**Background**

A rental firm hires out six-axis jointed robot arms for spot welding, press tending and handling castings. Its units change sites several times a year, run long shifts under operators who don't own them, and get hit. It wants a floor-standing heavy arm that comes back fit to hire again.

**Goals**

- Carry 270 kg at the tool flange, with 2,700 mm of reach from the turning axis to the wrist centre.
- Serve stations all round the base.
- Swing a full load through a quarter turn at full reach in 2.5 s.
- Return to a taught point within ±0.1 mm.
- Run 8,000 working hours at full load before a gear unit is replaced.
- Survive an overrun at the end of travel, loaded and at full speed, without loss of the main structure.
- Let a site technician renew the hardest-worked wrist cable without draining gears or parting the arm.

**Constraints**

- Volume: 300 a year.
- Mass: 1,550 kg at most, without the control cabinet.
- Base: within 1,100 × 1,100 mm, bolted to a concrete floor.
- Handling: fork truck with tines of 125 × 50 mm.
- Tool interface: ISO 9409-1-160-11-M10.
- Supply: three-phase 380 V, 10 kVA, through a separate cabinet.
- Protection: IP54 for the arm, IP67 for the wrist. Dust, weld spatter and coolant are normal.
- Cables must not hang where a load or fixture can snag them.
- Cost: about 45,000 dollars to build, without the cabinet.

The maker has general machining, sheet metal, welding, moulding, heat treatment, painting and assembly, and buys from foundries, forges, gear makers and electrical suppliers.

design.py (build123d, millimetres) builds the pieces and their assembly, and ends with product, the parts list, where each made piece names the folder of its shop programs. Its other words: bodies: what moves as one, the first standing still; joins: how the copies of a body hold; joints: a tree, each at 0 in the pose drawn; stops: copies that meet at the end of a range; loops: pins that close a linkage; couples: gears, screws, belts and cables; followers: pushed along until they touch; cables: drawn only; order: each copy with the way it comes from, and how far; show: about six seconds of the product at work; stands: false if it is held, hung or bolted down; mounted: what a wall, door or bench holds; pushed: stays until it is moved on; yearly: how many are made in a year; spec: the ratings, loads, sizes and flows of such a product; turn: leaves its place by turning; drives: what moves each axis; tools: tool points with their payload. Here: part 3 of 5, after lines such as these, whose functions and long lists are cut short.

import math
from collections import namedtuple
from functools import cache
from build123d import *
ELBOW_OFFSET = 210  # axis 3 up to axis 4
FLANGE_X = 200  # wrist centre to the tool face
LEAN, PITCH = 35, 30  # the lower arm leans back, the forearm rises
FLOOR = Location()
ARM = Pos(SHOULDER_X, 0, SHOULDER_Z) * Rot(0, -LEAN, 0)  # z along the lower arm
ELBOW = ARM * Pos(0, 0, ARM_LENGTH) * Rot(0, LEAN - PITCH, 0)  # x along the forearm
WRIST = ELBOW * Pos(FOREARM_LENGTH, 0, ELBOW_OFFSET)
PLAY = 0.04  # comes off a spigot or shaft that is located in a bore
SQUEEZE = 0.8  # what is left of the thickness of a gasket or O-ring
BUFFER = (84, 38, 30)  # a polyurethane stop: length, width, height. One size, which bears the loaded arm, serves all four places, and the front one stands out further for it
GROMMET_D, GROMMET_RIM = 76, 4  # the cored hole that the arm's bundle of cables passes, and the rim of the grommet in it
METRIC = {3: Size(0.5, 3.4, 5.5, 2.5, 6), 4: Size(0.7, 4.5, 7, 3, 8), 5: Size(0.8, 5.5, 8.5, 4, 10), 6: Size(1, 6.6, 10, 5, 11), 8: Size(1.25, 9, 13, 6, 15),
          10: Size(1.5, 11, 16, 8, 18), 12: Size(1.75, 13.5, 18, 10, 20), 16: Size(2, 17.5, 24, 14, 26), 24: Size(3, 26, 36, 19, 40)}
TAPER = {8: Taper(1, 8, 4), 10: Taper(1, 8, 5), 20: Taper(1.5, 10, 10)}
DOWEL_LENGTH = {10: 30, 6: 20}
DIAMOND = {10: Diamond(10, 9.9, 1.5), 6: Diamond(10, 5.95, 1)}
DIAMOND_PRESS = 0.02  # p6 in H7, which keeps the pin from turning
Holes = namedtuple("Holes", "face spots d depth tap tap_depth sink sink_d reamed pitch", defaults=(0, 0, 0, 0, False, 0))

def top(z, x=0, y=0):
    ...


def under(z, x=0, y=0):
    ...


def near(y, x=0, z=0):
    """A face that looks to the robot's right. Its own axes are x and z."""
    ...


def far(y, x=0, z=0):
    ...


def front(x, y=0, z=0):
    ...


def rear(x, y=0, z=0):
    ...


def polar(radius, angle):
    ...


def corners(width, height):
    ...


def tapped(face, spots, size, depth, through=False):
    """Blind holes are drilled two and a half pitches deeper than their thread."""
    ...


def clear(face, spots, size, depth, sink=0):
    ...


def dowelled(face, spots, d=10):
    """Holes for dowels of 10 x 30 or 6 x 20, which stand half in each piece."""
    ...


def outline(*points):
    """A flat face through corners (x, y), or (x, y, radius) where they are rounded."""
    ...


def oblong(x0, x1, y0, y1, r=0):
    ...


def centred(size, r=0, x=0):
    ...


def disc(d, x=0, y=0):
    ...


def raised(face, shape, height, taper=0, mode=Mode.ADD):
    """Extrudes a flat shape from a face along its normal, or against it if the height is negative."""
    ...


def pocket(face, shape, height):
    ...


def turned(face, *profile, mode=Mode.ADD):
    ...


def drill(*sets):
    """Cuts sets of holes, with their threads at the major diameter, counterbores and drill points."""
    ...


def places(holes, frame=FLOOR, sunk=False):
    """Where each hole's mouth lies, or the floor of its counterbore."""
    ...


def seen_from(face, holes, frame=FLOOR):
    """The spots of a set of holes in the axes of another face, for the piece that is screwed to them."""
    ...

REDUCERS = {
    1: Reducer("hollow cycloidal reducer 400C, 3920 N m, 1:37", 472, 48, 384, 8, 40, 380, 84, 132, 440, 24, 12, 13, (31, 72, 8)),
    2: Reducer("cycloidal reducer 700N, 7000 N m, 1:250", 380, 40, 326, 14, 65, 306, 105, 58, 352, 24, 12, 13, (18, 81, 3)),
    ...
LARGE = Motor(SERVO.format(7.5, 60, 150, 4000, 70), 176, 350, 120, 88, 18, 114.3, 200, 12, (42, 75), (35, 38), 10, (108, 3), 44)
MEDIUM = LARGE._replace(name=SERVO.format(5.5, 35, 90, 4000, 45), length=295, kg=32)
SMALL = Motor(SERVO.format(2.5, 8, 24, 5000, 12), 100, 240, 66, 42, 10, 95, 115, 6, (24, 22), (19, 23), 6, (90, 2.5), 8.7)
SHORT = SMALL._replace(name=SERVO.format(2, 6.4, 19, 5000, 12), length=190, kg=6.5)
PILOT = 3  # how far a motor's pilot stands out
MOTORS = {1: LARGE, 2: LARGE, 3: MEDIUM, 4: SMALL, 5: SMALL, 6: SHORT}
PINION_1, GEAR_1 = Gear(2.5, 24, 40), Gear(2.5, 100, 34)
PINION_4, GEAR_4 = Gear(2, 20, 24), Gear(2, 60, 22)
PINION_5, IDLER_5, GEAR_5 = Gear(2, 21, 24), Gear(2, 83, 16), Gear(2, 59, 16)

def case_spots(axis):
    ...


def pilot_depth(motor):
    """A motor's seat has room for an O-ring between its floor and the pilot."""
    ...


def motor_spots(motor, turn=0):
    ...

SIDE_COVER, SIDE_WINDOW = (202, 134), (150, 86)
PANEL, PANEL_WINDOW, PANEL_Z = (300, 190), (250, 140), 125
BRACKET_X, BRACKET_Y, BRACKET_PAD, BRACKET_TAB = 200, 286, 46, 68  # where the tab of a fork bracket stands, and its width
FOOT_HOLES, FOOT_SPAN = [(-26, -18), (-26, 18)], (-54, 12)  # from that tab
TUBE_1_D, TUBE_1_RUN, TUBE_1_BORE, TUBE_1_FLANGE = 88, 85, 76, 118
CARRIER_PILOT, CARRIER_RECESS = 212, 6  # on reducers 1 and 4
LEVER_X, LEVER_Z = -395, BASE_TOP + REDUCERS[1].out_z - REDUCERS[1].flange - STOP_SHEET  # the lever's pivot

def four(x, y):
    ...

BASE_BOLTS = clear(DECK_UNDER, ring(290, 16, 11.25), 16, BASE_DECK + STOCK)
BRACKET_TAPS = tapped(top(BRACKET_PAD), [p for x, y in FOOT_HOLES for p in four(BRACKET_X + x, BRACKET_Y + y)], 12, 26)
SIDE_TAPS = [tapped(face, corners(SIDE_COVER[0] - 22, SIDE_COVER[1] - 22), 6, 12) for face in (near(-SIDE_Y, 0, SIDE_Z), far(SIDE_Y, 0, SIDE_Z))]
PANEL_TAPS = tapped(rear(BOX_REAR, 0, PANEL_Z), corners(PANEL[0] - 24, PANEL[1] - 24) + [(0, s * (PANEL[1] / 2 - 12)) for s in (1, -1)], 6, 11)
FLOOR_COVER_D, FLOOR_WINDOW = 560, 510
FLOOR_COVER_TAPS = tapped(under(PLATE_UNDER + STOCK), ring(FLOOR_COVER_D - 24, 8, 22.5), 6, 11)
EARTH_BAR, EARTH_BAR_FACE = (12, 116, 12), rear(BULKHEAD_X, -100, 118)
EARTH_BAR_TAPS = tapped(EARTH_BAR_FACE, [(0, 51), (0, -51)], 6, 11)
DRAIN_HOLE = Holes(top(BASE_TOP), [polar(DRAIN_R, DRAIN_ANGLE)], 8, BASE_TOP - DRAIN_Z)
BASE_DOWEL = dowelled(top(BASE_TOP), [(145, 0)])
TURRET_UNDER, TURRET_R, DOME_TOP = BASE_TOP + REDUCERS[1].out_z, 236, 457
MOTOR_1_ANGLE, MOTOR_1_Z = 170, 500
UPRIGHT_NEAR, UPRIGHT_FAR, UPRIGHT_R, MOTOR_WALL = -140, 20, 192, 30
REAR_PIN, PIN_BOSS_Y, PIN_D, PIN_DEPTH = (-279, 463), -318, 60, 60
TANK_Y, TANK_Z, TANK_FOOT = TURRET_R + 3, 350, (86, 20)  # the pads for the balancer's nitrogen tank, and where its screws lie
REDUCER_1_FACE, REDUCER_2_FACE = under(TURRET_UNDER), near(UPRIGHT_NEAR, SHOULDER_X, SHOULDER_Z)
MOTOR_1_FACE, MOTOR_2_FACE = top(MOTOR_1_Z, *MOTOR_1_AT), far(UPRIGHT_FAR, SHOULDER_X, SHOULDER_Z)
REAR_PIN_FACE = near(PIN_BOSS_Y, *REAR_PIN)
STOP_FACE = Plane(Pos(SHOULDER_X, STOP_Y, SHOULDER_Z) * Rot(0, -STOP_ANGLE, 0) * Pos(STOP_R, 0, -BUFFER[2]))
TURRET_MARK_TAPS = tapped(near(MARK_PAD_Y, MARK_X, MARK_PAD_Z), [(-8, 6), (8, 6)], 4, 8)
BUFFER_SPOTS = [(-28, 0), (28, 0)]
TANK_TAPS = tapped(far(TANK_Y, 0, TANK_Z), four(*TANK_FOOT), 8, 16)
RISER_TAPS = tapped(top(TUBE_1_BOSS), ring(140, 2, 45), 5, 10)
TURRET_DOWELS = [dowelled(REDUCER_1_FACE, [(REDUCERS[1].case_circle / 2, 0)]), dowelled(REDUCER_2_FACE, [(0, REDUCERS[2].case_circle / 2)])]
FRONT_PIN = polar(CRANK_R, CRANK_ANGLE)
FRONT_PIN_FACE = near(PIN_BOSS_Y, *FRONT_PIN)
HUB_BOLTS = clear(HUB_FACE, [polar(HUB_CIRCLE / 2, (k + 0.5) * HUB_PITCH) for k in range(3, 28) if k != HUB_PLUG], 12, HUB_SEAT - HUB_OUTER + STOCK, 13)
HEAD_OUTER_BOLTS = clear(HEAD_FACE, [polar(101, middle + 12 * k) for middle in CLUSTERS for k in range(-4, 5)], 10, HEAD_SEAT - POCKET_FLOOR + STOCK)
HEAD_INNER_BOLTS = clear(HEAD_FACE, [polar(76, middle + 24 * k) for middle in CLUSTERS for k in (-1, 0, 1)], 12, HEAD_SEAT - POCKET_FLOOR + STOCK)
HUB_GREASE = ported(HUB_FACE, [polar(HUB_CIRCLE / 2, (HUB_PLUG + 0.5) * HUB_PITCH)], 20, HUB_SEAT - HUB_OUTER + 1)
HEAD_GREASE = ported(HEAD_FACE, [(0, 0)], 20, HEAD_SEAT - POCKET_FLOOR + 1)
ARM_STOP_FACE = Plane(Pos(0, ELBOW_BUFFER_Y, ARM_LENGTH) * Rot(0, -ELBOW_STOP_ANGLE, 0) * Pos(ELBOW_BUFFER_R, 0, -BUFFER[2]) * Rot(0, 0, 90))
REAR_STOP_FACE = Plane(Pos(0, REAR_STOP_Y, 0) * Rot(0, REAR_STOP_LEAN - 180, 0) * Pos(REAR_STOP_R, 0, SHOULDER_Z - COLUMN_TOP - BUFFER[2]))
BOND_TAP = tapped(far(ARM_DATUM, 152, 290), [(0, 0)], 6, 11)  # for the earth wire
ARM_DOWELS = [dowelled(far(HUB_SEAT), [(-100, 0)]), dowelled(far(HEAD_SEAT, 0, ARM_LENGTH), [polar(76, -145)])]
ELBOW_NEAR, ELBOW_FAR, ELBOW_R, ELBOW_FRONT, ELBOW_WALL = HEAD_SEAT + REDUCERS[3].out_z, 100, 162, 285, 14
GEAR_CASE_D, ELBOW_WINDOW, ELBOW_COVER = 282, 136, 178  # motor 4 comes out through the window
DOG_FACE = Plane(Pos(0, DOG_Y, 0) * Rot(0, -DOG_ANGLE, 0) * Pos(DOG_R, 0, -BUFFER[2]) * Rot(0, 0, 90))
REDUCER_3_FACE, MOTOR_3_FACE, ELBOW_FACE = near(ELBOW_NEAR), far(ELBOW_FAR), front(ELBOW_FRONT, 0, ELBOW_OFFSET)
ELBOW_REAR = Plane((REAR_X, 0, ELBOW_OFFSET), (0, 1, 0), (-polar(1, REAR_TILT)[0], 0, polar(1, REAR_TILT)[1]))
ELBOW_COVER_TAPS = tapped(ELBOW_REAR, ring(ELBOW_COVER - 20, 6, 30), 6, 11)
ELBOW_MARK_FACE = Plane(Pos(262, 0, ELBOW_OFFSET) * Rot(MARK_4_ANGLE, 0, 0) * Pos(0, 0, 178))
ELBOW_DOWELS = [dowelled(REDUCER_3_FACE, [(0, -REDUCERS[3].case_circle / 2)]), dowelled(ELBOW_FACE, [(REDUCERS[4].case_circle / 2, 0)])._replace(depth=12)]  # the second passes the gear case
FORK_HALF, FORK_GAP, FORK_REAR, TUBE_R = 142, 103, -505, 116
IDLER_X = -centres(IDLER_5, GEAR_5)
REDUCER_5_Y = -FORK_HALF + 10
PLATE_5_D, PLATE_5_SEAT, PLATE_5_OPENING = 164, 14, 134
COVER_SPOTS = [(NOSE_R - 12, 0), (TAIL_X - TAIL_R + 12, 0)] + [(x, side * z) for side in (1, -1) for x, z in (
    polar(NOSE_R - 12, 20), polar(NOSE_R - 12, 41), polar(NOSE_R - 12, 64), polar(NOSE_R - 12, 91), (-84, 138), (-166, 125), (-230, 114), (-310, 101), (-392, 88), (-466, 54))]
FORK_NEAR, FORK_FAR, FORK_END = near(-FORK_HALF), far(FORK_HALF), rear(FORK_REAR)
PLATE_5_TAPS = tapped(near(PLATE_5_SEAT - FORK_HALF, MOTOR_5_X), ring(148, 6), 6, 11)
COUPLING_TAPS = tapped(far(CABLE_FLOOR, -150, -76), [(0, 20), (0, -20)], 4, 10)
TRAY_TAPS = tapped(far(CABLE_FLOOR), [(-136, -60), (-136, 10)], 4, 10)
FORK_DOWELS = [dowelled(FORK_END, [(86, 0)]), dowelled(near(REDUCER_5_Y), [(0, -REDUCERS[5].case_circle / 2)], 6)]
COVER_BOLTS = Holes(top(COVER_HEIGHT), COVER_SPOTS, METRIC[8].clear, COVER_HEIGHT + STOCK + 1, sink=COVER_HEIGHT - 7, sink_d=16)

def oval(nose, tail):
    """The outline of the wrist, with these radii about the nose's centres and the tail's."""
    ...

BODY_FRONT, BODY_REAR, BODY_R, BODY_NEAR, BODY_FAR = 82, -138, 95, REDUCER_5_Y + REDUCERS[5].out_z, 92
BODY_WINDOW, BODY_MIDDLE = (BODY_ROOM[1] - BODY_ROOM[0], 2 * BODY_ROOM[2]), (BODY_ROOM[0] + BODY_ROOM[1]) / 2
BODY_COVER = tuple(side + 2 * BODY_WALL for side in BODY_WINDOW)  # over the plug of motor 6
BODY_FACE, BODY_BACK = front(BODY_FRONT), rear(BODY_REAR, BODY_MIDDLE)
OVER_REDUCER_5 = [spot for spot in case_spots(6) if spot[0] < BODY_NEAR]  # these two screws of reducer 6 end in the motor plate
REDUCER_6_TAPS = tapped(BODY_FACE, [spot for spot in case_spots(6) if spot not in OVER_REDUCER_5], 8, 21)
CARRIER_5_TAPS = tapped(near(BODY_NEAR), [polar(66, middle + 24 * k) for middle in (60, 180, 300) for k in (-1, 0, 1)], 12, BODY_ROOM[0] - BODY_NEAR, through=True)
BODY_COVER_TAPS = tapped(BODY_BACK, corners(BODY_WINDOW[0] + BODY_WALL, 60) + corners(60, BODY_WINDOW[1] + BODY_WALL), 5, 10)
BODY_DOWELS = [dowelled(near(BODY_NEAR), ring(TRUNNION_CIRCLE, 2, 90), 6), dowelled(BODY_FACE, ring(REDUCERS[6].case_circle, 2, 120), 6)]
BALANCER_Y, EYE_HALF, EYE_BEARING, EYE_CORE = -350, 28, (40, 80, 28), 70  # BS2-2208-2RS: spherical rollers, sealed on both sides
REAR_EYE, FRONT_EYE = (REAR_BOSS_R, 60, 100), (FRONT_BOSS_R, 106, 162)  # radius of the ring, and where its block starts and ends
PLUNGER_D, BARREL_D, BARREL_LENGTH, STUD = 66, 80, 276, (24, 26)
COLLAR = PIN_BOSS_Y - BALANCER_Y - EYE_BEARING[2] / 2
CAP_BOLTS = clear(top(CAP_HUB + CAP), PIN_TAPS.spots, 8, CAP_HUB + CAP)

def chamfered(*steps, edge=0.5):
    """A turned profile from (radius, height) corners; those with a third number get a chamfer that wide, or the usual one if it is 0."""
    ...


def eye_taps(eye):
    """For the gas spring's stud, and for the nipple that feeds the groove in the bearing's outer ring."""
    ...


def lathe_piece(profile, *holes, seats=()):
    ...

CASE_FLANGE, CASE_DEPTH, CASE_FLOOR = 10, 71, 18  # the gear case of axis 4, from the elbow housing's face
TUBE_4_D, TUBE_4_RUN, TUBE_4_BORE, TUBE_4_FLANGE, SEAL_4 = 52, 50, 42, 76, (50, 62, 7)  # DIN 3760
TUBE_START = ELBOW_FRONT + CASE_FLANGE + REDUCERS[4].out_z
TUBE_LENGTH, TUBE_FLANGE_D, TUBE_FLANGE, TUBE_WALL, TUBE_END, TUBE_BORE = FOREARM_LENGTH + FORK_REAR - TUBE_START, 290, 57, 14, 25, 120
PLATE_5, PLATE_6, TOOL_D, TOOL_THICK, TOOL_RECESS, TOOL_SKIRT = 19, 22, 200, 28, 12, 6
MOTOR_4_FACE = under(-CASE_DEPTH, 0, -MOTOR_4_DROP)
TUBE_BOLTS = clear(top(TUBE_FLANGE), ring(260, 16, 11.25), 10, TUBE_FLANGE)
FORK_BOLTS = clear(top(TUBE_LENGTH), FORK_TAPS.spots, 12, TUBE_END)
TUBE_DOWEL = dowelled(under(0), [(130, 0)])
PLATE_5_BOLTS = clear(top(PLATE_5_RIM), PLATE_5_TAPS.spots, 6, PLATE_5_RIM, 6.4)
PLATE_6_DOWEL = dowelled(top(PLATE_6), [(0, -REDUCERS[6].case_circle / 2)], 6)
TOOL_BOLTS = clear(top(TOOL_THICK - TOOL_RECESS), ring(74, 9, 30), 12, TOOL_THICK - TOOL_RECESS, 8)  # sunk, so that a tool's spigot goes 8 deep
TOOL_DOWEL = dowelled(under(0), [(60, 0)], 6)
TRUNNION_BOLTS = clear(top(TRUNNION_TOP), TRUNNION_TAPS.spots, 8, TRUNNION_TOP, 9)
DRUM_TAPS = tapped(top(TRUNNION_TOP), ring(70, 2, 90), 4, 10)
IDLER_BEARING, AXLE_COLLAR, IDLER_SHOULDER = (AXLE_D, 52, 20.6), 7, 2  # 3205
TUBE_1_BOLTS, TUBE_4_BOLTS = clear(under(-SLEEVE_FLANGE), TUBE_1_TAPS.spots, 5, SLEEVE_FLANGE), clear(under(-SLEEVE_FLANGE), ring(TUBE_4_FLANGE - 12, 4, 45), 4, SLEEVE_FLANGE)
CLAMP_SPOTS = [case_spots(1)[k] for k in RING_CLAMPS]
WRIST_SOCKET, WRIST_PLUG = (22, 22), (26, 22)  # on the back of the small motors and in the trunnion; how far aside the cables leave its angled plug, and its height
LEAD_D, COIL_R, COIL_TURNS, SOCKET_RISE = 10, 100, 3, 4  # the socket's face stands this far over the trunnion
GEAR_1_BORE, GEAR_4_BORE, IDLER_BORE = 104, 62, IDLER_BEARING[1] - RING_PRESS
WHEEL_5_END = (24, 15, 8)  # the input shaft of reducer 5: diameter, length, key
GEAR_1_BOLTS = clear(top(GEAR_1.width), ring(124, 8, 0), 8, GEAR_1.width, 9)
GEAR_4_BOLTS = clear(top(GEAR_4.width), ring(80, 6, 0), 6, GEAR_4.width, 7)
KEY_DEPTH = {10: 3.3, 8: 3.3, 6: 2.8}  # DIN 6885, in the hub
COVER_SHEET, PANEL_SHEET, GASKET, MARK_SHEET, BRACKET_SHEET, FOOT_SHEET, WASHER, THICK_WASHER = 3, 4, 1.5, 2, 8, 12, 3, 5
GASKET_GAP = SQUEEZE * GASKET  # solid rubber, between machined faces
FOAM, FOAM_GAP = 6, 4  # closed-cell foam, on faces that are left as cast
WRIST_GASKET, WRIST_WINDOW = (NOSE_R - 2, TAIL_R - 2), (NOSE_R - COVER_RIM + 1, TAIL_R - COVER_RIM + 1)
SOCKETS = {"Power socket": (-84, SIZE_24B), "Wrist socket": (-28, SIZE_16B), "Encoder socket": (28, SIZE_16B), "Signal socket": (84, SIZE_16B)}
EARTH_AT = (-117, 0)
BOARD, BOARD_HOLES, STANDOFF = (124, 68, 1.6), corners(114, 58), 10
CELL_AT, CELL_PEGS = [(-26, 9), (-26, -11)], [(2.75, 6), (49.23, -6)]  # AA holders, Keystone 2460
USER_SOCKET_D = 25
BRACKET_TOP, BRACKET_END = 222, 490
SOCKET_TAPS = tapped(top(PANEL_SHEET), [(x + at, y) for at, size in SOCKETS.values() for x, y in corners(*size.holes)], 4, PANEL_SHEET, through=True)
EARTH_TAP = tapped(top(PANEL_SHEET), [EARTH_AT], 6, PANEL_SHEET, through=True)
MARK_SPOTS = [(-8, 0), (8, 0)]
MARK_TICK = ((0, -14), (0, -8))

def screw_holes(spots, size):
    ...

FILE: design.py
def flat_piece(shape, thickness, cut_outs, *holes):
    with BuildPart() as piece:
        with BuildSketch():
            add(shape)
            add(cut_outs, mode=Mode.SUBTRACT)
        extrude(amount=thickness)
        drill(*holes)
    return piece.part


def make_side_cover():
    return flat_piece(centred(SIDE_COVER, 8), COVER_SHEET, screw_holes(SIDE_TAPS[0].spots, 6))


def make_floor_cover():
    return flat_piece(disc(FLOOR_COVER_D), PANEL_SHEET, screw_holes(FLOOR_COVER_TAPS.spots, 6))


def make_body_cover():
    return flat_piece(centred(BODY_COVER, 26), COVER_SHEET, screw_holes(BODY_COVER_TAPS.spots, 5))


def make_body_gasket():
    return flat_piece(centred(BODY_COVER, 26), GASKET, screw_holes(BODY_COVER_TAPS.spots, 5) + [centred(BODY_WINDOW, 16)])


def make_floor_gasket():
    return flat_piece(disc(FLOOR_COVER_D), GASKET, screw_holes(FLOOR_COVER_TAPS.spots, 6) + [disc(FLOOR_WINDOW)])


def make_wrist_gasket():
    return flat_piece(oval(*WRIST_GASKET), GASKET, screw_holes(COVER_SPOTS, 8) + [oval(*WRIST_WINDOW)])


def make_battery_cover():
    return flat_piece(centred(SIDE_COVER, 8), COVER_SHEET, screw_holes(SIDE_TAPS[1].spots, 6) + [disc(4.2, *spot) for spot in BOARD_HOLES])


def make_side_gasket():
    return flat_piece(centred(SIDE_COVER, 8), FOAM, screw_holes(SIDE_TAPS[0].spots, 6) + [centred(SIDE_WINDOW, 16)])


def panel_cut_outs():
    return screw_holes(PANEL_TAPS.spots, 6) + [centred(size.cut, 3, at) for at, size in SOCKETS.values()]


def make_connector_plate():
    return flat_piece(centred(PANEL, 8), PANEL_SHEET, panel_cut_outs(), SOCKET_TAPS, EARTH_TAP)


def make_connector_gasket():
    return flat_piece(centred(PANEL, 8), FOAM, screw_holes(PANEL_TAPS.spots, 6) + [centred(PANEL_WINDOW, 16)])


def make_elbow_cover():
    return flat_piece(disc(ELBOW_COVER), COVER_SHEET, screw_holes(ELBOW_COVER_TAPS.spots, 6) + [disc(USER_SOCKET_D + 0.3)])


def make_elbow_gasket():
    return flat_piece(disc(ELBOW_COVER), FOAM, screw_holes(ELBOW_COVER_TAPS.spots, 6) + [disc(ELBOW_WINDOW)])


def make_pinion_washer():
    return flat_piece(disc(48), THICK_WASHER, screw_holes([(0, 0)], 12))


def make_gear_washer():
    return flat_piece(disc(28), WASHER, screw_holes([(0, 0)], 6))


def make_axle_washer():
    return flat_piece(disc(31), WASHER, screw_holes([(0, 0)], 10))


def make_zero_mark():
    with BuildPart() as mark:
        add(flat_piece(oblong(-15, 15, -14, 7, 2), MARK_SHEET, screw_holes(MARK_SPOTS, 4)))
        pocket(top(MARK_SHEET), oblong(-0.1, 0.1, MARK_TICK[0][1], MARK_TICK[1][1]), -0.3)
    return mark.part


def make_fork_bracket():
    """Drawn as it stands: x from axis 1, y from the floor. Its tab is welded to a foot."""
    inner, outer, z = BRACKET_Y - BRACKET_TAB / 2, BRACKET_Y + BRACKET_TAB / 2, BRACKET_PAD + FOOT_SHEET
    shape = outline((inner, z), (outer, z), (outer, 76, 5), (400, 76, 12), (420, 104, 12), (BRACKET_END, 104, 12), (BRACKET_END, BRACKET_TOP, 12), (inner - 12, BRACKET_TOP, 12), (inner - 12, 82, 4), (inner, 76, 4))
    return flat_piece(shape, BRACKET_SHEET, [oblong(288, 452, 125, 191, 6)])


def make_bracket_foot():
    return flat_piece(oblong(*FOOT_SPAN, -BRACKET_TAB / 2 - 2, BRACKET_TAB / 2 + 2, 4), FOOT_SHEET, screw_holes(FOOT_HOLES, 12))


def make_battery_board():
    return flat_piece(centred(BOARD, 2), BOARD[2], [disc(3.2, *spot) for spot in BOARD_HOLES] + [disc(2.65, x + u, y + v) for x, y in CELL_AT for u, v in CELL_PEGS])


# ---------------------------------------------------------------- bought: reducers
GEAR_1_Z = MOTOR_1_Z - LARGE.shaft[1] - LARGE.end[1]  # the underside of centre gear 1
GEAR_4_X = ELBOW_FRONT - CASE_DEPTH + SMALL.shaft[1] + PINION_4.width  # the front face of centre gear 4
GEAR_5_Y = PLATE_5_SEAT - FORK_HALF - SMALL.shaft[1] - PINION_5.width + GEAR_5.width  # the inner faces of idler and wheel of axis 5

REDUCER_AT = {1: REDUCER_1_FACE.location, 2: REDUCER_2_FACE.location, 3: ELBOW * REDUCER_3_FACE.location, 4: ELBOW * ELBOW_FACE.offset(CASE_FLANGE).location,
              5: WRIST * far(REDUCER_5_Y).location, 6: WRIST * BODY_FACE.offset(PLATE_6).location}
FOREARM_TUBE = ELBOW * front(TUBE_START, 0, ELBOW_OFFSET).location
TUBE_4_AT = FOREARM_TUBE * Rot(180, 0, 0)
TOOL = WRIST * front(FLANGE_X - TOOL_THICK).location
PLATE_6_AT = WRIST * BODY_FACE.location
INPUT_END = {1: TURRET_UNDER - GEAR_1_Z, 2: UPRIGHT_NEAR - UPRIGHT_FAR + LARGE.shaft[1], 3: ELBOW_NEAR - ELBOW_FAR + MEDIUM.shaft[1], 4: GEAR_4_X - ELBOW_FRONT - CASE_FLANGE,
             5: GEAR_5_Y - REDUCER_5_Y, 6: SHORT.shaft[1] - PLATE_6}
# On these axes the input gear has no bearing in the reducer. It is keyed and screwed to the motor's shaft, goes in with it, and its backlash takes up the play of the two pilots.
DRAW_BOLTS = {2: (140, 13), 3: (200, 24), 6: (30, 7)}  # the screw's length, and how deep its head is sunk

# Each link is clocked on the case or carrier of a reducer by a dowel: the link's piece, its holes, and the frame that they lie in.
CASE_DOWELS = {1: ("Turret", TURRET_DOWELS[0], FLOOR), 2: ("Turret", TURRET_DOWELS[1], FLOOR), 3: ("Elbow housing", ELBOW_DOWELS[0], ELBOW), 4: ("Elbow housing", ELBOW_DOWELS[1], ELBOW),
               5: ("Wrist fork", FORK_DOWELS[1], WRIST), 6: ("Motor plate 6", PLATE_6_DOWEL, PLATE_6_AT)}
CARRIER_DOWELS = {1: ("Base", BASE_DOWEL, FLOOR), 2: ("Lower arm", ARM_DOWELS[0], ARM), 3: ("Lower arm", ARM_DOWELS[1], ARM), 4: ("Forearm tube", TUBE_DOWEL, FOREARM_TUBE),
                  5: ("Tilting body", BODY_DOWELS[0], WRIST), 6: ("Tool flange", TOOL_DOWEL, TOOL)}


def dowel_holes(axis, face, dowels):
    _, holes, frame = dowels[axis]
    return dowelled(face, seen_from(face, holes, REDUCER_AT[axis].inverse() * frame), holes.d)


def case_bolts(axis):
    unit = REDUCERS[axis]
    return clear(under(-unit.flange) if axis == 5 else top(unit.flange), case_spots(axis), unit.case_size, unit.flange, unit.sink)


def carrier_holes(axis):
    """The holes in a reducer's output face, where the next link has its screws."""
    face, back = top(REDUCERS[axis].out_z), REDUCER_AT[axis].inverse()
    if axis == 5:
        through = under(-REDUCERS[5].back)
        return [clear(through, seen_from(through, CARRIER_5_TAPS, back * WRIST), 12, REDUCERS[5].back + REDUCERS[5].out_z, 19)]
    sets = {1: [(BASE_BOLTS, FLOOR, 16)], 2: [(HUB_BOLTS, ARM, 12)], 3: [(HEAD_OUTER_BOLTS, ARM, 10), (HEAD_INNER_BOLTS, ARM, 12)],
            4: [(TUBE_BOLTS, FOREARM_TUBE, 10), (TUBE_4_BOLTS, TUBE_4_AT, 4)], 6: [(TOOL_BOLTS, TOOL, 12)]}
    ports = {1: [(DRAIN_HOLE, FLOOR)], 2: [(HUB_GREASE, ARM)], 3: [(HEAD_GREASE, ARM)]}.get(axis, [])
    grease = [Holes(face, seen_from(face, holes, back * frame), DRAIN_HOLE.d, REDUCERS[axis].back + REDUCERS[axis].out_z + 1) for holes, frame in ports]
    return [tapped(face, seen_from(face, holes, back * frame), size, 2 * size + 3) for holes, frame, size in sets[axis]] + grease


def draw_bolt(axis):
    """The hole through an input gear, for the screw that draws it onto the shoulder of its motor's shaft."""
    end = REDUCERS[axis].out_z - 19
    return clear(top(end), [(0, 0)], MOTORS[axis].size, end - INPUT_END[axis] - MOTORS[axis].end[1], DRAW_BOLTS[axis][1])


def input_taps(axis):
    end = under(INPUT_END[axis])
    return {1: [tapped(end, GEAR_1_BOLTS.spots, 8, 18)], 4: [tapped(end, GEAR_4_BOLTS.spots, 6, 14)], 5: [tapped(end.offset(WHEEL_5_END[1]), [(0, 0)], 6, 16)]}.get(axis, [])


def race(axis):
    unit = REDUCERS[axis]
    if axis == 5:
        return [(r + unit.out_d / 2, z) for r, z in ((0, -unit.back), (0, -4), (4, -4), (4, 8), (0, 8), (0, unit.spigot))]
    r, plate = min(unit.out_d, unit.spigot_d - 40) / 2, unit.flange - (28 if axis == 4 else 12)
    return [(r, -unit.back), (r, 2), (r + 6, 2), (r + 6, 10), (r, 10), (r, plate), (unit.out_d / 2, plate), (unit.out_d / 2, unit.flange)]


def o_ring_z(axis):
    return 12 if axis == 5 else -REDUCERS[axis].spigot / 2 - 0.5


def make_reducer_case(axis):
    unit, seat = REDUCERS[axis], (REDUCERS[axis].spigot_d - PLAY) / 2
    with BuildPart() as case:
        if axis == 5:
            turned(Plane.XY, (60, -unit.flange), (unit.flange_d / 2, -unit.flange), (unit.flange_d / 2, 0), (seat, 0), (seat, unit.spigot - 1), (seat - 1, unit.spigot), (60, unit.spigot))
        else:
            tail = [(seat - 7, -unit.back), (seat - 7, -unit.spigot)] if unit.back > unit.spigot else []
            turned(Plane.XY, (20, -unit.back), *tail, (seat - 0.5, -unit.spigot), (seat, 0.5 - unit.spigot), (seat, 0), (unit.flange_d / 2 - 1, 0), (unit.flange_d / 2, 1),
                   (unit.flange_d / 2, unit.flange - 1), (unit.flange_d / 2 - 1, unit.flange), (20, unit.flange))
        line = race(axis)
        middle = (line[2][1] + line[3][1]) / 2
        turned(Plane.XY, (0, line[0][1] - 1), *[(r + 0.05, z + math.copysign(0.05, z - middle) * (1 if k < 5 else -1 if k < len(line) - 1 else 1)) for k, (r, z) in enumerate(line)],
               (0, line[-1][1] + 1), mode=Mode.SUBTRACT)
        z = o_ring_z(axis)
        turned(Plane.XY, (seat - 2, z - 1.7), (seat + 1, z - 1.7), (seat + 1, z + 1.7), (seat - 2, z + 1.7), mode=Mode.SUBTRACT)
        drill(case_bolts(axis), dowel_holes(axis, top(0) if axis == 5 else under(0), CASE_DOWELS))
    return case.part


def make_reducer_o_ring(axis):
    with BuildPart() as o_ring:
        with Locations((0, 0, o_ring_z(axis))):
            Torus((REDUCERS[axis].spigot_d - PLAY) / 2 - 0.75, 1.25)
    return o_ring.part


def make_reducer_carrier(axis):
    unit = REDUCERS[axis]
    r, out = unit.bore / 2 + (0.3 if axis in DRAW_BOLTS else 0.05), unit.out_d / 2
    bore = [(r, 2 - unit.back), (r + 2, -unit.back)] if axis in DRAW_BOLTS else [(r, 8.05), (r + 3, 8.05), (r + 3, -0.05), (r, -0.05), (r, -unit.back)]
    inner = {1: TUBE_1_D / 2 + 2, 4: TUBE_4_D / 2}.get(axis, 0)
    pilot = [((CARRIER_PILOT - less) / 2, unit.out_z + rise) for less, rise in ((PLAY, 0), (PLAY, CARRIER_RECESS - 1), (16, CARRIER_RECESS - 1), (16, 0))] if inner else []
    with BuildPart() as carrier:
        turned(Plane.XY, *race(axis), (out - PLAY / 2, unit.out_z - 6), (out - PLAY / 2, unit.out_z - 1), (out - 1, unit.out_z), *pilot, (inner, unit.out_z), (inner, unit.out_z - 18),
               (r, unit.out_z - 18), *bore)
        drill(*carrier_holes(axis), dowel_holes(axis, top(unit.out_z), CARRIER_DOWELS))
    return carrier.part


def keyed_end(z, d, length, key):
    """A shaft's end from z upward, with its key to DIN 6885."""
    turned(top(z), (0, 0), (d / 2 - 0.005, 0), (d / 2 - 0.005, length - 0.5), (d / 2 - 0.5, length), (0, length))
    raised(top(z + 2), oblong(0, d / 2 + KEY_DEPTH[key] - 0.3, 0.01 - key / 2, key / 2 - 0.01), length - 4)


def make_reducer_input(axis):
    unit, end = REDUCERS[axis], INPUT_END[axis]
    r, (hollow, pilot, flange) = unit.bore / 2, {1: (46, GEAR_1_BORE / 2, 70), 4: (TUBE_4_RUN / 2 + 2, GEAR_4_BORE / 2, unit.bore / 2)}.get(axis, (0, 0, unit.bore / 2))
    with BuildPart() as shaft:
        spigot = [(hollow, end - 5), (pilot - 0.5, end - 5), (pilot - PLAY / 2, end - 4.5), (pilot - PLAY / 2, end)] if pilot else [(0, end)]
        shoulder = [(flange, end), (flange, end + 26), (r, end + 30)] if flange > r else [(r, end)]
        turned(Plane.XY, *spigot, *shoulder, (r, 0), (r + 2.9, 0), (r + 2.9, 8), (r, 8), (r, unit.out_z - 19), (hollow, unit.out_z - 19))
        if axis == 5:
            with BuildPart(mode=Mode.PRIVATE) as stub:
                keyed_end(0, *WHEEL_5_END)
            add(under(end) * stub.part)
        drill(*input_taps(axis))
    return shaft.part


def make_input_gear(axis):
    r, start, end, motor = REDUCERS[axis].bore / 2, INPUT_END[axis], REDUCERS[axis].out_z - 19, MOTORS[axis]
    bore, floor = motor.end[0] / 2, start + motor.end[1] + 1
    with BuildPart() as gear:
        turned(Plane.XY, *chamfered((0, floor), (bore, floor), (bore, start, 0), (r, start, 0), (r, end, 1), (0, end)))
        pocket(top(start), oblong(0, bore + KEY_DEPTH[motor.key], -motor.key / 2, motor.key / 2), floor - start)
        drill(draw_bolt(axis))
    return gear.part


# ---------------------------------------------------------------- bought: servo motors, each with brake and encoder
POWER_SOCKET, ENCODER_SOCKET = (36, 192, 28, 0), (16, 134, 12, 34)  # of the large motors: diameter, how far out, thread, how far aside
COUPLING_HEIGHT, COUPLING_ENDS = 16, (-55, 35)  # between the harness and the coiled lead of motor 6
SOCKET_D, SOCKET_COLLAR, SOCKET_LENGTH = 26, 3, 28  # of the socket in the trunnion


def motor_rooms(motor):
    """Depths behind the flange: the rotor's room, the brake's and the encoder's."""
    body = motor.length - motor.cap
    return (motor.flange + 12, 0.72 * body), (0.72 * body + 8, body - 6), (body + 6, motor.length - 8)


def socket_depths(motor):
    return motor.length - motor.cap - 26, motor.length - 24


def socket_face(motor):
    return under(-motor.length - 4)


def motor_bolts(motor):
    return clear(under(-motor.flange), motor_spots(motor), motor.size, motor.flange)


def shaft_tap(motor):
    return tapped(top(motor.shaft[1] + motor.end[1]), [(0, 0)], motor.size, 16 if motor.size == 6 else 26)


def make_motor(motor):
    half, body, large = motor.side / 2, motor.length - motor.cap, motor.size == 12
    notch = polar(motor.circle / 2, 45)[0] - METRIC[motor.size].head / 2 - 2
    with BuildPart() as housing:
        raised(top(0), centred((motor.side, motor.side), 16), -motor.flange)
        turned(Plane.XY, (0, 0), ((motor.pilot_d - PLAY) / 2, 0), ((motor.pilot_d - PLAY) / 2, PILOT - 0.3), (motor.pilot_d / 2 - 0.3, PILOT), (0, PILOT))
        with BuildSketch(top(-motor.flange)):
            Rectangle(motor.side, motor.side)
            for sx, sy in four(1, 1):
                add(outline((sx * notch, sy * notch, METRIC[motor.size].head / 2 + 2), (sx * (half + 1), sy * notch), (sx * (half + 1), sy * (half + 1)), (sx * notch, sy * (half + 1))), mode=Mode.SUBTRACT)
        extrude(amount=motor.flange - body)
        raised(top(-body), centred((motor.cap_side, motor.cap_side), 12), -motor.cap)
        fillet(housing.edges().group_by(Axis.Z)[0], 4)
        for (start, end), share in zip(motor_rooms(motor), (0.27, 0.33, 0.25)):
            pocket(top(-start), disc(2 * share * motor.side), start - end)
        pocket(top(PILOT), disc(motor.shaft[0] + 0.06), -body - 10)
        if large:  # angled sockets for power and encoder
            for (d, out, thread, aside), depth, wall in zip((POWER_SOCKET, ENCODER_SOCKET), socket_depths(motor), (half, motor.cap_side / 2)):
                raised(front(wall - 2, aside, -depth), centred((d + 10, d + 10), 4), 10)
                with BuildLine(near(aside)) as bend:
                    FilletPolyline((wall, -depth), (out, -depth), (out, d - depth), radius=0.6 * d)
                sweep(front(wall, aside, -depth) * disc(d), bend.wire())
                raised(top(d - depth, out, aside), disc(thread), 8)
            for ahead in (50, 150):  # two thin lugs
                raised(top(ahead - socket_depths(motor)[0]), oblong(half - 8, half + 14, -16, 16, 7), 4)
        else:
            raised(socket_face(motor), centred(WRIST_SOCKET, 3), -6)
        drill(motor_bolts(motor))
    return housing.part


def make_rotor(motor):
    (start, end), brake, encoder = motor_rooms(motor)
    r, drum = motor.shaft[0] / 2, 0.27 * motor.side - 1
    with BuildPart() as rotor:
        turned(Plane.XY, (0, motor.shaft[1]), (r, motor.shaft[1]), (r, -start - 0.05), (drum, -start - 0.05), (drum, 0.05 - end), (r, 0.05 - end), (r, -brake[1]), (5, -brake[1]),
               (5, 6 - encoder[1]), (0, 6 - encoder[1]))
        keyed_end(motor.shaft[1], *motor.end, motor.key)
        drill(shaft_tap(motor))
    return rotor.part


def make_brake(motor):
    start, end = motor_rooms(motor)[1]
    return lathe_piece([(motor.shaft[0] / 2 + 0.5, -start), (0.33 * motor.side, -start), (0.33 * motor.side, -end), (motor.shaft[0] / 2 + 0.5, -end)])


def make_encoder(motor):
    start, end = motor_rooms(motor)[2]
    return lathe_piece([(5.2, -start), (0.25 * motor.side, -start), (0.25 * motor.side, -end), (5.2, -end)])


def make_o_ring(motor):
    bore, cord = motor.o_ring
    with BuildPart() as o_ring:
        Torus((bore + cord) / 2, cord / 2)
    return o_ring.part


def make_wrist_plug():
    with BuildPart() as plug:
        raised(top(-3.5), oblong(-14, WRIST_PLUG[0], -14, 14, 4), WRIST_PLUG[1] + 3.5)
        pocket(top(0), centred(WRIST_SOCKET, 3), -3.5)
    return plug.part


def make_trunnion_socket():
    """The end of the fixed lead of motor 6. Its face is at z = 0, and its collar lies on the grommet that grips it."""
    with BuildPart() as socket:
        raised(top(0), centred(WRIST_SOCKET, 3), -SOCKET_RISE)
        turned(top(-SOCKET_RISE), (0, 0), (16, 0), (16, -SOCKET_COLLAR), (SOCKET_D / 2, -SOCKET_COLLAR), (SOCKET_D / 2, -20), (8, -SOCKET_LENGTH), (0, -SOCKET_LENGTH))
    return socket.part


def make_coupling():
    """Plug and socket, locked together, on a foot."""
    with BuildPart() as coupling:
        raised(top(0), centred((24, 52), 4), 4)
        raised(top(0), centred((24, 16)), COUPLING_HEIGHT)
        turned(front(0, 0, COUPLING_HEIGHT), (0, COUPLING_ENDS[0]), (11, COUPLING_ENDS[0]), (13, -30), (13, 20), (9, COUPLING_ENDS[1]), (0, COUPLING_ENDS[1]))
        drill(clear(top(4), COUPLING_TAPS.spots, 4, 4))
    return coupling.part


def make_plug(socket, length):
    d, _, thread, _ = socket
    return lathe_piece([(thread / 2, 0), (d / 2 + 1, 0), (d / 2 + 1, 0.3 * length), (d / 2 - 2, 0.35 * length), (0.3 * d, 0.45 * length), (0.3 * d, length), (0, length), (0, 8), (thread / 2, 8)])


# ---------------------------------------------------------------- bought: gas spring, bearings, seals, sockets, buffers, screws
FRONT_PIN_AT = (ARM * Pos(FRONT_PIN[0], BALANCER_Y, FRONT_PIN[1])).position
REAR_PIN_AT = Vector(REAR_PIN[0], BALANCER_Y, REAR_PIN[1])
BALANCER_LINE = FRONT_PIN_AT - REAR_PIN_AT
BALANCER = Pos(REAR_PIN_AT) * Rot(0, -math.degrees(math.atan2(BALANCER_LINE.Z, BALANCER_LINE.X)), 0)
BARREL_END = BALANCER_LINE.length - FRONT_EYE[2]
BARREL_NECK, PISTON, STROKE, OVERRUN = 36, 22, 204, 2  # the stroke outlasts the shoulder's stops
PLUNGER_LENGTH = BARREL_END - BARREL_LENGTH + BARREL_NECK + OVERRUN + PISTON - REAR_EYE[2]
# The plunger's 34.2 cm2 push with 40 kN at 117 bar. The spring holds 1.3 l and its tank 4 l, so the 0.66 l of a full reach raise that to 45.6 kN, or 48 kN in a fast move.
TANK, TANK_AT = (140, 340, 6), Pos(0, TANK_Y + 82, 300)  # diameter, height, wall
TANK_BASE, TANK_PORT = 8, (-TANK[0] / 2 - 16, 0, 170)  # the thickness of its foot, and the end of its port
HOSE_D, HOSE_PORT = 12, (54, 0, 30)  # the end of the elbow on the plunger's far side
TANK_FOOT_FACE = far(TANK_Y + TANK_BASE - TANK_AT.position.Y, 0, TANK_Z - TANK_AT.position.Z)
VALVE_TAP = tapped(Plane((-BARREL_D / 2 - 3, 0, -6), z_dir=(-1, 0, 0)), [(0, 0)], 6, 10)  # a screw closes the filling valve
# Each buffer is struck on its whole face, and takes 770 J when it is squeezed by half. Gravity does up to 480 J of that at the shoulder and 385 J at the elbow, which leaves the loaded arm
# 25 and 60 degrees a second: enough for mastering and jogging by hand. At full speed the controller's two-channel limits brake it before the buffers.
BUFFER_BOLTS = clear(top(BUFFER[2]), BUFFER_SPOTS, 6, BUFFER[2], BUFFER[2] - 5)
EARTH_WAYS, EARTH_PITCH = 10, 9  # the terminals of the earth bar
GROMMET, GROMMET_GRIP, LOCK_WASHER, LUG = 12, 0.5, 0.7, 1
GLAND_FLANGE, CONDUIT_D, CONDUIT_SOCKET = 8, 54, 26


def make_plunger():
    r, end, (out, _, port) = PLUNGER_D / 2, PLUNGER_LENGTH, HOSE_PORT
    with BuildPart() as plunger:
        turned(Plane.XY, (0, -STUD[1]), (STUD[0] / 2, -STUD[1]), (STUD[0] / 2, 0), (r, 0), (r, end - PISTON), (r + 2, end - PISTON), (r + 2, end), (r - 8, end), (r - 8, 20), (0, 20))
        raised(front(r - 3, 0, 14), disc(18), out + 11 - r)
        raised(top(14, out), disc(HOSE_D + 3), port - 14)
        with BuildPart(mode=Mode.SUBTRACT):  # the way of the gas
            raised(top(11), disc(6), 10)
            raised(front(-3, 0, 14), disc(6), out + 6)
            raised(top(14, out), disc(5), port - 14)
    return plunger.part


def make_tank():
    (d, height, wall), (port, _, level) = TANK, TANK_PORT
    with BuildPart() as tank:
        turned(Plane.XY, (0, 0), (d / 2, 0, 30), (d / 2, height, 30), (0, height))
        raised(TANK_FOOT_FACE, centred([2 * side + 28 for side in TANK_FOOT], 6), -TANK_BASE)
        raised(TANK_FOOT_FACE, centred((70, 2 * TANK_FOOT[1] + 8)), 18)
        raised(rear(port, 0, level), disc(HOSE_D + 6), -20)
        turned(Plane.XY, (0, wall + 4), (d / 2 - wall, wall + 4, 26), (d / 2 - wall, height - wall - 4, 26), (0, height - wall - 4), mode=Mode.SUBTRACT)
        pocket(rear(port, 0, level), disc(6), -30)
        drill(clear(TANK_FOOT_FACE, TANK_TAPS.spots, 8, TANK_BASE))
    return tank.part


def make_barrel():
    r, bore, end = BARREL_D / 2, PLUNGER_D / 2 + 0.04, -BARREL_LENGTH
    bottom = end + BARREL_NECK + OVERRUN + PISTON + STROKE
    with BuildPart() as barrel:
        turned(Plane.XY, (0, STUD[1]), (STUD[0] / 2, STUD[1]), (STUD[0] / 2, 0), (r, 0), (r, end + 24), (r + 1.5, end + 22), (r + 1.5, end + 8), (r - 5, end), (bore, end), (bore, end + BARREL_NECK),
               (bore + 2, end + BARREL_NECK), (bore + 2, bottom), (0, bottom))
        raised(VALVE_TAP.face, disc(11), -5)
        drill(VALVE_TAP)
    return barrel.part


def bearing_ring(size, outer):
    """One ring of a rolling bearing, from z = 0 up."""
    bore, outside, width = size
    split_r, gap = bore / 2 + (outside - bore) * 0.2, 0.03 * outer
    line = [(split_r + gap, 0), (split_r + gap, width / 4 - gap), (split_r + 2 + gap, width / 4 - gap), (split_r + 2 + gap, 3 * width / 4 + gap), (split_r + gap, 3 * width / 4 + gap), (split_r + gap, width)]
    rim = (outside if outer else bore) / 2
    return lathe_piece([(rim, 0), *line, (rim, width)])


def make_circlip(size):
    with BuildPart() as circlip:
        raised(Plane.XY, disc(size[1] - 0.1) - disc(size[0]) - oblong(0, size[1], -6, 6), size[2])
    return circlip.part


def make_earth_lug():
    with BuildPart() as lug:
        raised(Plane.XY, disc(12) + oblong(0, 18, -3, 3) - disc(6.4), LUG)
        raised(front(9, 0, 3), disc(6), 9)
    return lug.part


def make_earth_bar():
    """Each cross hole takes one wire under its own screw."""
    with BuildPart() as bar:
        raised(Plane.XY, centred(EARTH_BAR), EARTH_BAR[2])
        with GridLocations(0, EARTH_PITCH, 1, EARTH_WAYS):
            Cylinder(3.5, EARTH_BAR[2] + 4, align=(Align.CENTER, Align.CENTER, Align.MIN))
        with Locations(front(0, 0, EARTH_BAR[2] / 2)), GridLocations(EARTH_PITCH, 0, EARTH_WAYS, 1):
            Cylinder(2.7, EARTH_BAR[0], mode=Mode.SUBTRACT)
        drill(clear(top(EARTH_BAR[2]), EARTH_BAR_TAPS.spots, 6, EARTH_BAR[2]))
    return bar.part


def make_earth_nut():
    with BuildPart() as nut:
        with BuildSketch():
            RegularPolygon(5, 6, major_radius=False)
            Circle(3, mode=Mode.SUBTRACT)
        extrude(amount=5.2)
        turned(Plane.XY, (0, 0), (5, 0), (6, 0.8), (6, 4.4), (5, 5.2), (0, 5.2), mode=Mode.INTERSECT)
    return nut.part


def make_lip_seal(size):
    """Its rim is drawn into the bore, and its lip into the shaft."""
    shaft, outside, width = size
    return lathe_piece([(outside / 2 + 0.15, 0), (outside / 2 + 0.15, width), (outside / 2 - 2, width), (outside / 2 - 2, 2), (shaft / 2 + 2.5, 2), (shaft / 2 + 2.5, width - 1),
                        (shaft / 2 - 0.3, width - 2), (shaft / 2 + 1, 0)])


def make_socket(size):
    (width, length), lever = size.cut, size.cut[1] / 2 + 1
    with BuildPart() as socket:
        raised(top(0), centred((43, size.length), 4), 4)
        raised(top(4), centred((43, length + 6), 5), 24)
        raised(top(0), centred((width - 1, length - 1), 3), -18)
        pocket(top(28), centred((width, length - 2), 3), -10)
        for side in (1, -1):  # the locking levers
            raised(top(12), oblong(-25, 25, side * (lever - 14), side * lever, 3), 22)
        drill(clear(top(4), corners(*size.holes), 4, 4))
    return socket.part


def make_user_socket():
    """Its locknut, a piece of its own, sits behind the cover."""
    r = USER_SOCKET_D / 2
    return lathe_piece([(0, -14), (r, -14), (r, 0), (16, 0), (16, 4), (11.5, 4), (11.5, 24), (9, 24), (9, 10), (0, 10)])


def make_locknut():
    with BuildPart() as nut:
        with BuildSketch():
            RegularPolygon(15, 6, major_radius=False)
            Circle(USER_SOCKET_D / 2, mode=Mode.SUBTRACT)
        extrude(amount=4)
    return nut.part


def make_buffer():
    with BuildPart() as buffer:
        raised(top(0), centred(BUFFER, 4), BUFFER[2])
        drill(BUFFER_BOLTS)
    return buffer.part


def make_grommet(d, spots, side, rim, press):
    """A split rubber plug that seals a hole of this diameter and grips each cable. Its rim lies on this side of z = 0."""
    collar = [(d / 2 + rim, 0), (d / 2 + rim, 4 * side), (0, 4 * side)] if rim else [(0, 0)]
    with BuildPart() as grommet:
        turned(Plane.XY, (0, -GROMMET * side), (d / 2 - 1, -GROMMET * side), (d / 2 + press, (3 - GROMMET) * side), (d / 2 + press, 0), *collar)
        for x, y, cable in spots:
            pocket(top(GROMMET), disc(cable - GROMMET_GRIP, x, y), -2 * GROMMET)
    return grommet.part

def make_gland_flange(d, taps, conduit=None, beside=()):
    """A split flange that is screwed over a grommet and squeezes its rim."""
    with BuildPart() as flange:
        raised(Plane.XY, disc(d + 16), GLAND_FLANGE)
        for x, y in taps.spots:
            raised(Plane.XY, oblong(0, math.hypot(x, y) + 7, -9, 9, 7).rotate(Axis.Z, math.degrees(math.atan2(y, x))), GLAND_FLANGE)
        pocket(Plane.XY, disc(d + 2 * GROMMET_RIM + 0.5), 4 * SQUEEZE)
        if conduit:
            raised(top(GLAND_FLANGE, *conduit), disc(CONDUIT_D + 6) - disc(CONDUIT_D), CONDUIT_SOCKET)
        for window in [disc(CONDUIT_D - 8, *conduit) if conduit else disc(d - 10), *[disc(cable + 0.5, x, y) for x, y, cable in beside]]:
            pocket(Plane.XY, window, GLAND_FLANGE)
        drill(clear(top(GLAND_FLANGE), taps.spots, taps.tap, GLAND_FLANGE))
    return flange.part


def make_grease_nipple():
    with BuildPart() as nipple:
        turned(Plane.XY, (0, -5.5), (3, -5.5), (3, 0), (2.4, 3), (2.4, 6.5), (3.25, 7.5), (3.25, 9), (2, 10.5), (0, 10.5))
        with BuildSketch():
            RegularPolygon(3.5, 6, major_radius=False)
        extrude(amount=3)
    return nipple.part


def make_diamond_pin(d):
    """Its lands lie on y, and its flanks fall away from them at 30 degrees."""
    (shank, head, land), length, seat = DIAMOND[d], DOWEL_LENGTH[d], (d + DIAMOND_PRESS) / 2
    reach = math.sqrt(head ** 2 - land ** 2) / 2
    side = [(land / 2, -d), (land / 2, -reach), (land / 2 + reach * math.tan(math.radians(30)), 0), (land / 2, reach), (land / 2, d), (d, d), (d, -d)]
    with BuildPart() as pin:
        turned(Plane.XY, *chamfered((0, 0), (seat, 0, 0), (seat, shank), (head / 2, shank), (head / 2, length, 0), (0, length)))
        for turn in (0, 180):
            pocket(top(shank), outline(*side).rotate(Axis.Z, turn), length)
    return pin.part


def make_hexagon_screw(size, length):
    r, flats, height = size / 2, 1.5 * size, 0.625 * size
    with BuildPart() as screw:
        with BuildSketch():
            RegularPolygon(flats / 2, 6, major_radius=False)
        extrude(amount=height)
        turned(Plane.XY, (0, 0), (flats, 0), (flats, height - 0.3 * flats), (flats / 2, height), (0, height), mode=Mode.INTERSECT)
        turned(Plane.XY, (0, -length), (r - 0.5, -length), (r, 0.5 - length), (r, 0), (0, 0))
    return screw.part


@cache
def make_taper_plug(size):
    """Its taper is left off, as is every thread's form."""
    _, length, socket = TAPER[size]
    with BuildPart() as plug:
        turned(Plane.XY, *chamfered((0, -length), (size / 2, -length, 0), (size / 2, 0), (0, 0)))
        with BuildSketch():
            RegularPolygon(socket / 2, 6, major_radius=False)
        extrude(amount=-length / 2, mode=Mode.SUBTRACT)
    return plug.part


@cache
def make_screw(standard, size, length):
    if standard == "ISO4017":
        return make_hexagon_screw(size, length)
    r, (head, height) = size / 2, {"ISO4762": (METRIC[size].head / 2, size), "ISO7380": (0.875 * size, 0.55 * size), "ISO4026": (0, 0)}[standard]
    crown = {"ISO4762": [(head, 0), (head, 0.9 * height), (head - 0.09 * size, height)], "ISO7380": [(head, 0), (head, 0.5), (0.8 * head, 0.7 * height), (0.42 * head, height)], "ISO4026": []}[standard]
    with BuildPart() as screw:
        turned(Plane.XY, (0, -length), (r - 0.5, -length), (r, 0.5 - length), (r, 0), *crown, (0, height))
        with BuildSketch(top(height)):
            RegularPolygon((METRIC[size].socket if standard == "ISO4762" else round(0.5 * size + 0.6 * bool(height))) / 2, 6, major_radius=False)
        extrude(amount=-0.55 * height or -0.39 * size, mode=Mode.SUBTRACT)
    return screw.part


# ---------------------------------------------------------------- where everything lies
def onto(face, frame=FLOOR, turn=0):
    """The place of a unit that is bolted to a face, with its own z pointing into that face."""
    return frame * face.location * Rot(180, 0, 0) * Rot(0, 0, turn)


def half_tooth(gear):
    return Rot(0, 0, 180 / gear.teeth)


GEAR_CASE = ELBOW * ELBOW_FACE.location
PLATE_5_AT = WRIST * PLATE_5_TAPS.face.location
TRUNNION = WRIST * far(BODY_FAR).location
MOTOR_AT = {1: onto(MOTOR_1_FACE, turn=-MOTOR_1_ANGLE), 2: onto(MOTOR_2_FACE, turn=180), 3: onto(MOTOR_3_FACE, ELBOW), 4: onto(MOTOR_4_FACE, GEAR_CASE, 90),
            5: PLATE_5_AT * Rot(0, 0, 180), 6: PLATE_6_AT}
O_RING_AT = {axis: MOTOR_AT[axis] * Pos(0, 0, (PILOT + pilot_depth(motor)) / 2) for axis, motor in MOTORS.items()}
ROTOR_AT = {**MOTOR_AT, 1: MOTOR_AT[1] * half_tooth(PINION_1), 2: MOTOR_AT[2] * Rot(0, 0, 180), 4: MOTOR_AT[4] * half_tooth(PINION_4), 5: MOTOR_AT[5] * half_tooth(PINION_5)}
INPUT_AT = {**REDUCER_AT, 1: REDUCER_AT[1] * Rot(0, 0, -MOTOR_1_ANGLE)}
PINION_AT = {axis: ROTOR_AT[axis] * Pos(0, 0, MOTORS[axis].shaft[1]) for axis in (1, 4, 5)}
GEAR_AT = {axis: INPUT_AT[axis] * under(INPUT_END[axis]).location for axis in (1, 4, 5)}
GEAR_ENDS = [at * Pos(0, 0, gear.width) for at, gear in ((PINION_AT[4], PINION_4), (PINION_AT[5], PINION_5), (GEAR_AT[5], GEAR_5))]
AXLE = WRIST * near(-FORK_HALF, IDLER_X).location
IDLER_AT = AXLE * Pos(0, 0, AXLE_COLLAR)
PIN_AT = [REAR_PIN_FACE.location * Rot(0, 0, 35), ARM * FRONT_PIN_FACE.location * Rot(0, 0, -LEAN)]
EYE_BEARING_AT = [at * Pos(0, 0, COLLAR) for at in PIN_AT]
CAP_AT = [at * Pos(0, 0, EYE_BEARING[2]) for at in EYE_BEARING_AT]
CHEEK_AT = [WRIST * face.location for face in (FORK_NEAR, FORK_FAR)]
COVER_AT = [at * Pos(0, 0, GASKET_GAP) for at in CHEEK_AT]
BODY_COVER_AT = WRIST * BODY_BACK.offset(GASKET_GAP).location
COUPLING_AT = WRIST * COUPLING_TAPS.face.location
EYE_AT = [BALANCER, BALANCER * Pos(BALANCER_LINE.length, 0, 0) * Rot(0, 180, 0)]
NIPPLE_AT = [at * eye_taps(eye)[1].face.location for at, eye in zip(EYE_AT, (REAR_EYE, FRONT_EYE))]
LEVER_AT, RING_AT, RISER_AT = top(LEVER_Z, LEVER_X).location, top(LEVER_Z).location, RISER_TAPS.face.location
STOP_SLEEVE_AT = [under(LEVER_Z, *spot).location for spot in CLAMP_SPOTS]
PLUNGER_AT, BARREL_AT = (BALANCER * front(x).location for x in (REAR_EYE[2], BARREL_END))
TRAY_AT, DRUM_AT = WRIST * TRAY_TAPS.face.location, TRUNNION * DRUM_TAPS.face.location
TRUNNION_SOCKET = DRUM_AT * Pos(0, 0, SOCKET_RISE)
SIDE_AT = [holes.face.location for holes in SIDE_TAPS]
BATTERY_COVER = SIDE_AT[1] * Pos(0, 0, FOAM_GAP)
BOARD_AT = BATTERY_COVER * Pos(0, 0, COVER_SHEET - STANDOFF) * Rot(180, 0, 0)
PANEL_AT = PANEL_TAPS.face.offset(FOAM_GAP).location
SOCKET_AT = {name: PANEL_AT * Pos(at, 0, PANEL_SHEET) for name, (at, _) in SOCKETS.items()}
EARTH_STUD = PANEL_AT * under(0, *EARTH_AT).location
EARTH_POINTS, EARTH_BAR_AT = [EARTH_STUD, ARM * BOND_TAP.face.location], EARTH_BAR_FACE.location  # masked against paint
LUG_PLACES = [at * Pos(0, 0, LOCK_WASHER) * Rot(0, 0, turn) for at, turn in zip(EARTH_POINTS, (-90, -90))]
ELBOW_COVER_AT = ELBOW * ELBOW_REAR.offset(FOAM_GAP).location
FLOOR_COVER_AT = FLOOR_COVER_TAPS.face.offset(GASKET_GAP).location
FOOT_AT = [Pos(x, y, BRACKET_PAD) * Rot(0, 0, 180 * (x < 0)) for x, y in four(BRACKET_X, BRACKET_Y)]
BRACKET_AT = [Plane((x - side * BRACKET_SHEET / 2, 0, 0), (0, side, 0), (side, 0, 0)).location for x, side in four(BRACKET_X, 1)]
BUFFER_AT = [STOP_FACE.location * Rot(0, 0, 90), ARM * REAR_STOP_FACE.location, ARM * ARM_STOP_FACE.location, ELBOW * DOG_FACE.location]
MARK_AT = [TURRET_MARK_TAPS.face.location * Pos(0, 6), ELBOW * ELBOW_MARK_FACE.location * Pos(-6, 0) * Rot(0, 0, 90)]
POWER_PLUG, ENCODER_PLUG = 56, 30
PLUG_AT = [{axis: MOTOR_AT[axis] * Pos(socket[1], socket[3], socket[0] - socket_depths(MOTORS[axis])[k]) for axis in (1, 2, 3)} for k, socket in enumerate((POWER_SOCKET, ENCODER_SOCKET))]
WRIST_PLUG_AT = {axis: MOTOR_AT[axis] * socket_face(MOTORS[axis]).location for axis in (4, 5, 6)}
PINNED = [*CASE_DOWELS.values(), *CARRIER_DOWELS.values(), ("Wrist fork", FORK_DOWELS[0], WRIST), ("Tilting body", BODY_DOWELS[1], WRIST)]
# A spigot centres each joint, or else the first of two dowels, which is round. All others only clock it: they are diamond pins, pressed in with their lands across the radius.
DOWELS = {"Dowel": [], "Diamond dowel": [], "Link dowel": []}
for link, holes, frame in PINNED:
    *centring, clocking = (at * Pos(0, 0, 2 - holes.depth) * Rot(0, 0, math.degrees(math.atan2(y, x))) for at, (x, y) in zip(places(holes, frame), holes.spots))
    DOWELS["Dowel"] += [(link, at) for at in centring]
    DOWELS["Link dowel" if holes.d == 10 else "Diamond dowel"].append((link, clocking))


def squeezed(at, gap=GASKET_GAP, thickness=GASKET):
    """The place of a gasket, which is drawn at its full thickness in the middle of its gap."""
    return at * Pos(0, 0, (gap - thickness) / 2)


def lifted(spots, height):
    return [at * Pos(0, 0, height) for at in spots]


# Cap screws are class 12.9. Every screw is set with thread locker, which also seals the through threads. Joints that carry load and
# close a grease room or the wrist, and have no O-ring, get liquid gasket. Neither is drawn.
CAP_SCREW, BUTTON, SET_SCREW, HEXAGON, TAPER_PLUG = "ISO4762", "ISO7380", "ISO4026", "ISO4017", "DIN 906"
SCREWS = {
    "Base screw": (CAP_SCREW, 16, 60, places(BASE_BOLTS)),
    "Case 1 screw": (CAP_SCREW, 12, 55, places(case_bolts(1)._replace(spots=[spot for spot in case_spots(1) if spot not in CLAMP_SPOTS]), REDUCER_AT[1], True)),
    **{f"Case {axis} screw": (CAP_SCREW, REDUCERS[axis].case_size, length, places(case_bolts(axis), REDUCER_AT[axis], True)) for axis, length in ((2, 50), (3, 40), (4, 100), (5, 30))},
    **{f"Input {axis} screw": (CAP_SCREW, MOTORS[axis].size, length, places(draw_bolt(axis), INPUT_AT[axis], True)) for axis, (length, _) in DRAW_BOLTS.items()},
    **{name: (CAP_SCREW, 8, length, places(case_bolts(6)._replace(spots=spots), REDUCER_AT[6], True)) for name, length, spots in (
        ("Case 6 screw", 90, REDUCER_6_TAPS.spots), ("Short case 6 screw", 70, OVER_REDUCER_5))},
    **{f"Motor {axis} screw": (CAP_SCREW, motor.size, length, places(motor_bolts(motor), MOTOR_AT[axis])) for (axis, motor), length in zip(MOTORS.items(), (35, 35, 35, 20, 20, 16))},
    "Gear 1 screw": (CAP_SCREW, 8, 40, places(GEAR_1_BOLTS, GEAR_AT[1], True)),
    "Gear 4 screw": (CAP_SCREW, 6, 25, places(GEAR_4_BOLTS, GEAR_AT[4], True)),
    "Pinion screw": (CAP_SCREW, 12, 30, lifted([PINION_AT[1]], PINION_1.width + THICK_WASHER)),
    "Shaft screw": (CAP_SCREW, 6, 16, lifted(GEAR_ENDS, WASHER)),
    "Axle screw": (CAP_SCREW, 10, 55, lifted([IDLER_AT], IDLER_BEARING[2] + WASHER)),
    "Hub screw": (CAP_SCREW, 12, 55, places(HUB_BOLTS, ARM, True)),
    "Outer head screw": (CAP_SCREW, 10, 45, places(HEAD_OUTER_BOLTS, ARM)),
    "Inner head screw": (CAP_SCREW, 12, 50, places(HEAD_INNER_BOLTS, ARM)),
    "Tube screw": (CAP_SCREW, 10, 75, places(TUBE_BOLTS, FOREARM_TUBE)),
    "Fork screw": (CAP_SCREW, 12, 50, [at * Pos(0, 0, -TUBE_END) * Rot(180, 0, 0) for at in places(FORK_BOLTS, FOREARM_TUBE)]),
    "Plate screw": (CAP_SCREW, 6, 20, places(PLATE_5_BOLTS, PLATE_5_AT, True)),
    "Carrier screw": (CAP_SCREW, 12, 80, places(carrier_holes(5)[0], REDUCER_AT[5], True)),
    "Trunnion screw": (CAP_SCREW, 8, 60, places(TRUNNION_BOLTS, TRUNNION, True)),
    "Flange screw": (CAP_SCREW, 12, 30, places(TOOL_BOLTS, TOOL, True)),
    "Near cover screw": (CAP_SCREW, 8, 20, places(COVER_BOLTS, COVER_AT[0], True)),
    "Far cover screw": (CAP_SCREW, 8, 20, places(COVER_BOLTS, COVER_AT[1], True)),
    "Cap screw": (CAP_SCREW, 8, 35, [spot for at in CAP_AT for spot in places(CAP_BOLTS, at)]),
    "Bracket screw": (CAP_SCREW, 12, 35, lifted(places(BRACKET_TAPS), FOOT_SHEET)),
    "Side screw": (BUTTON, 6, 16, lifted(places(SIDE_TAPS[0]) + places(SIDE_TAPS[1]), FOAM_GAP + COVER_SHEET)),
    "Panel screw": (CAP_SCREW, 6, 16, lifted(places(PANEL_TAPS), FOAM_GAP + PANEL_SHEET)),
    "Socket screw": (CAP_SCREW, 4, 8, lifted(places(SOCKET_TAPS, PANEL_AT), 4)),
    "Floor screw": (BUTTON, 6, 12, lifted(places(FLOOR_COVER_TAPS), GASKET_GAP + PANEL_SHEET)),
    "Earth screw": (CAP_SCREW, 6, 16, places(EARTH_TAP, PANEL_AT)),
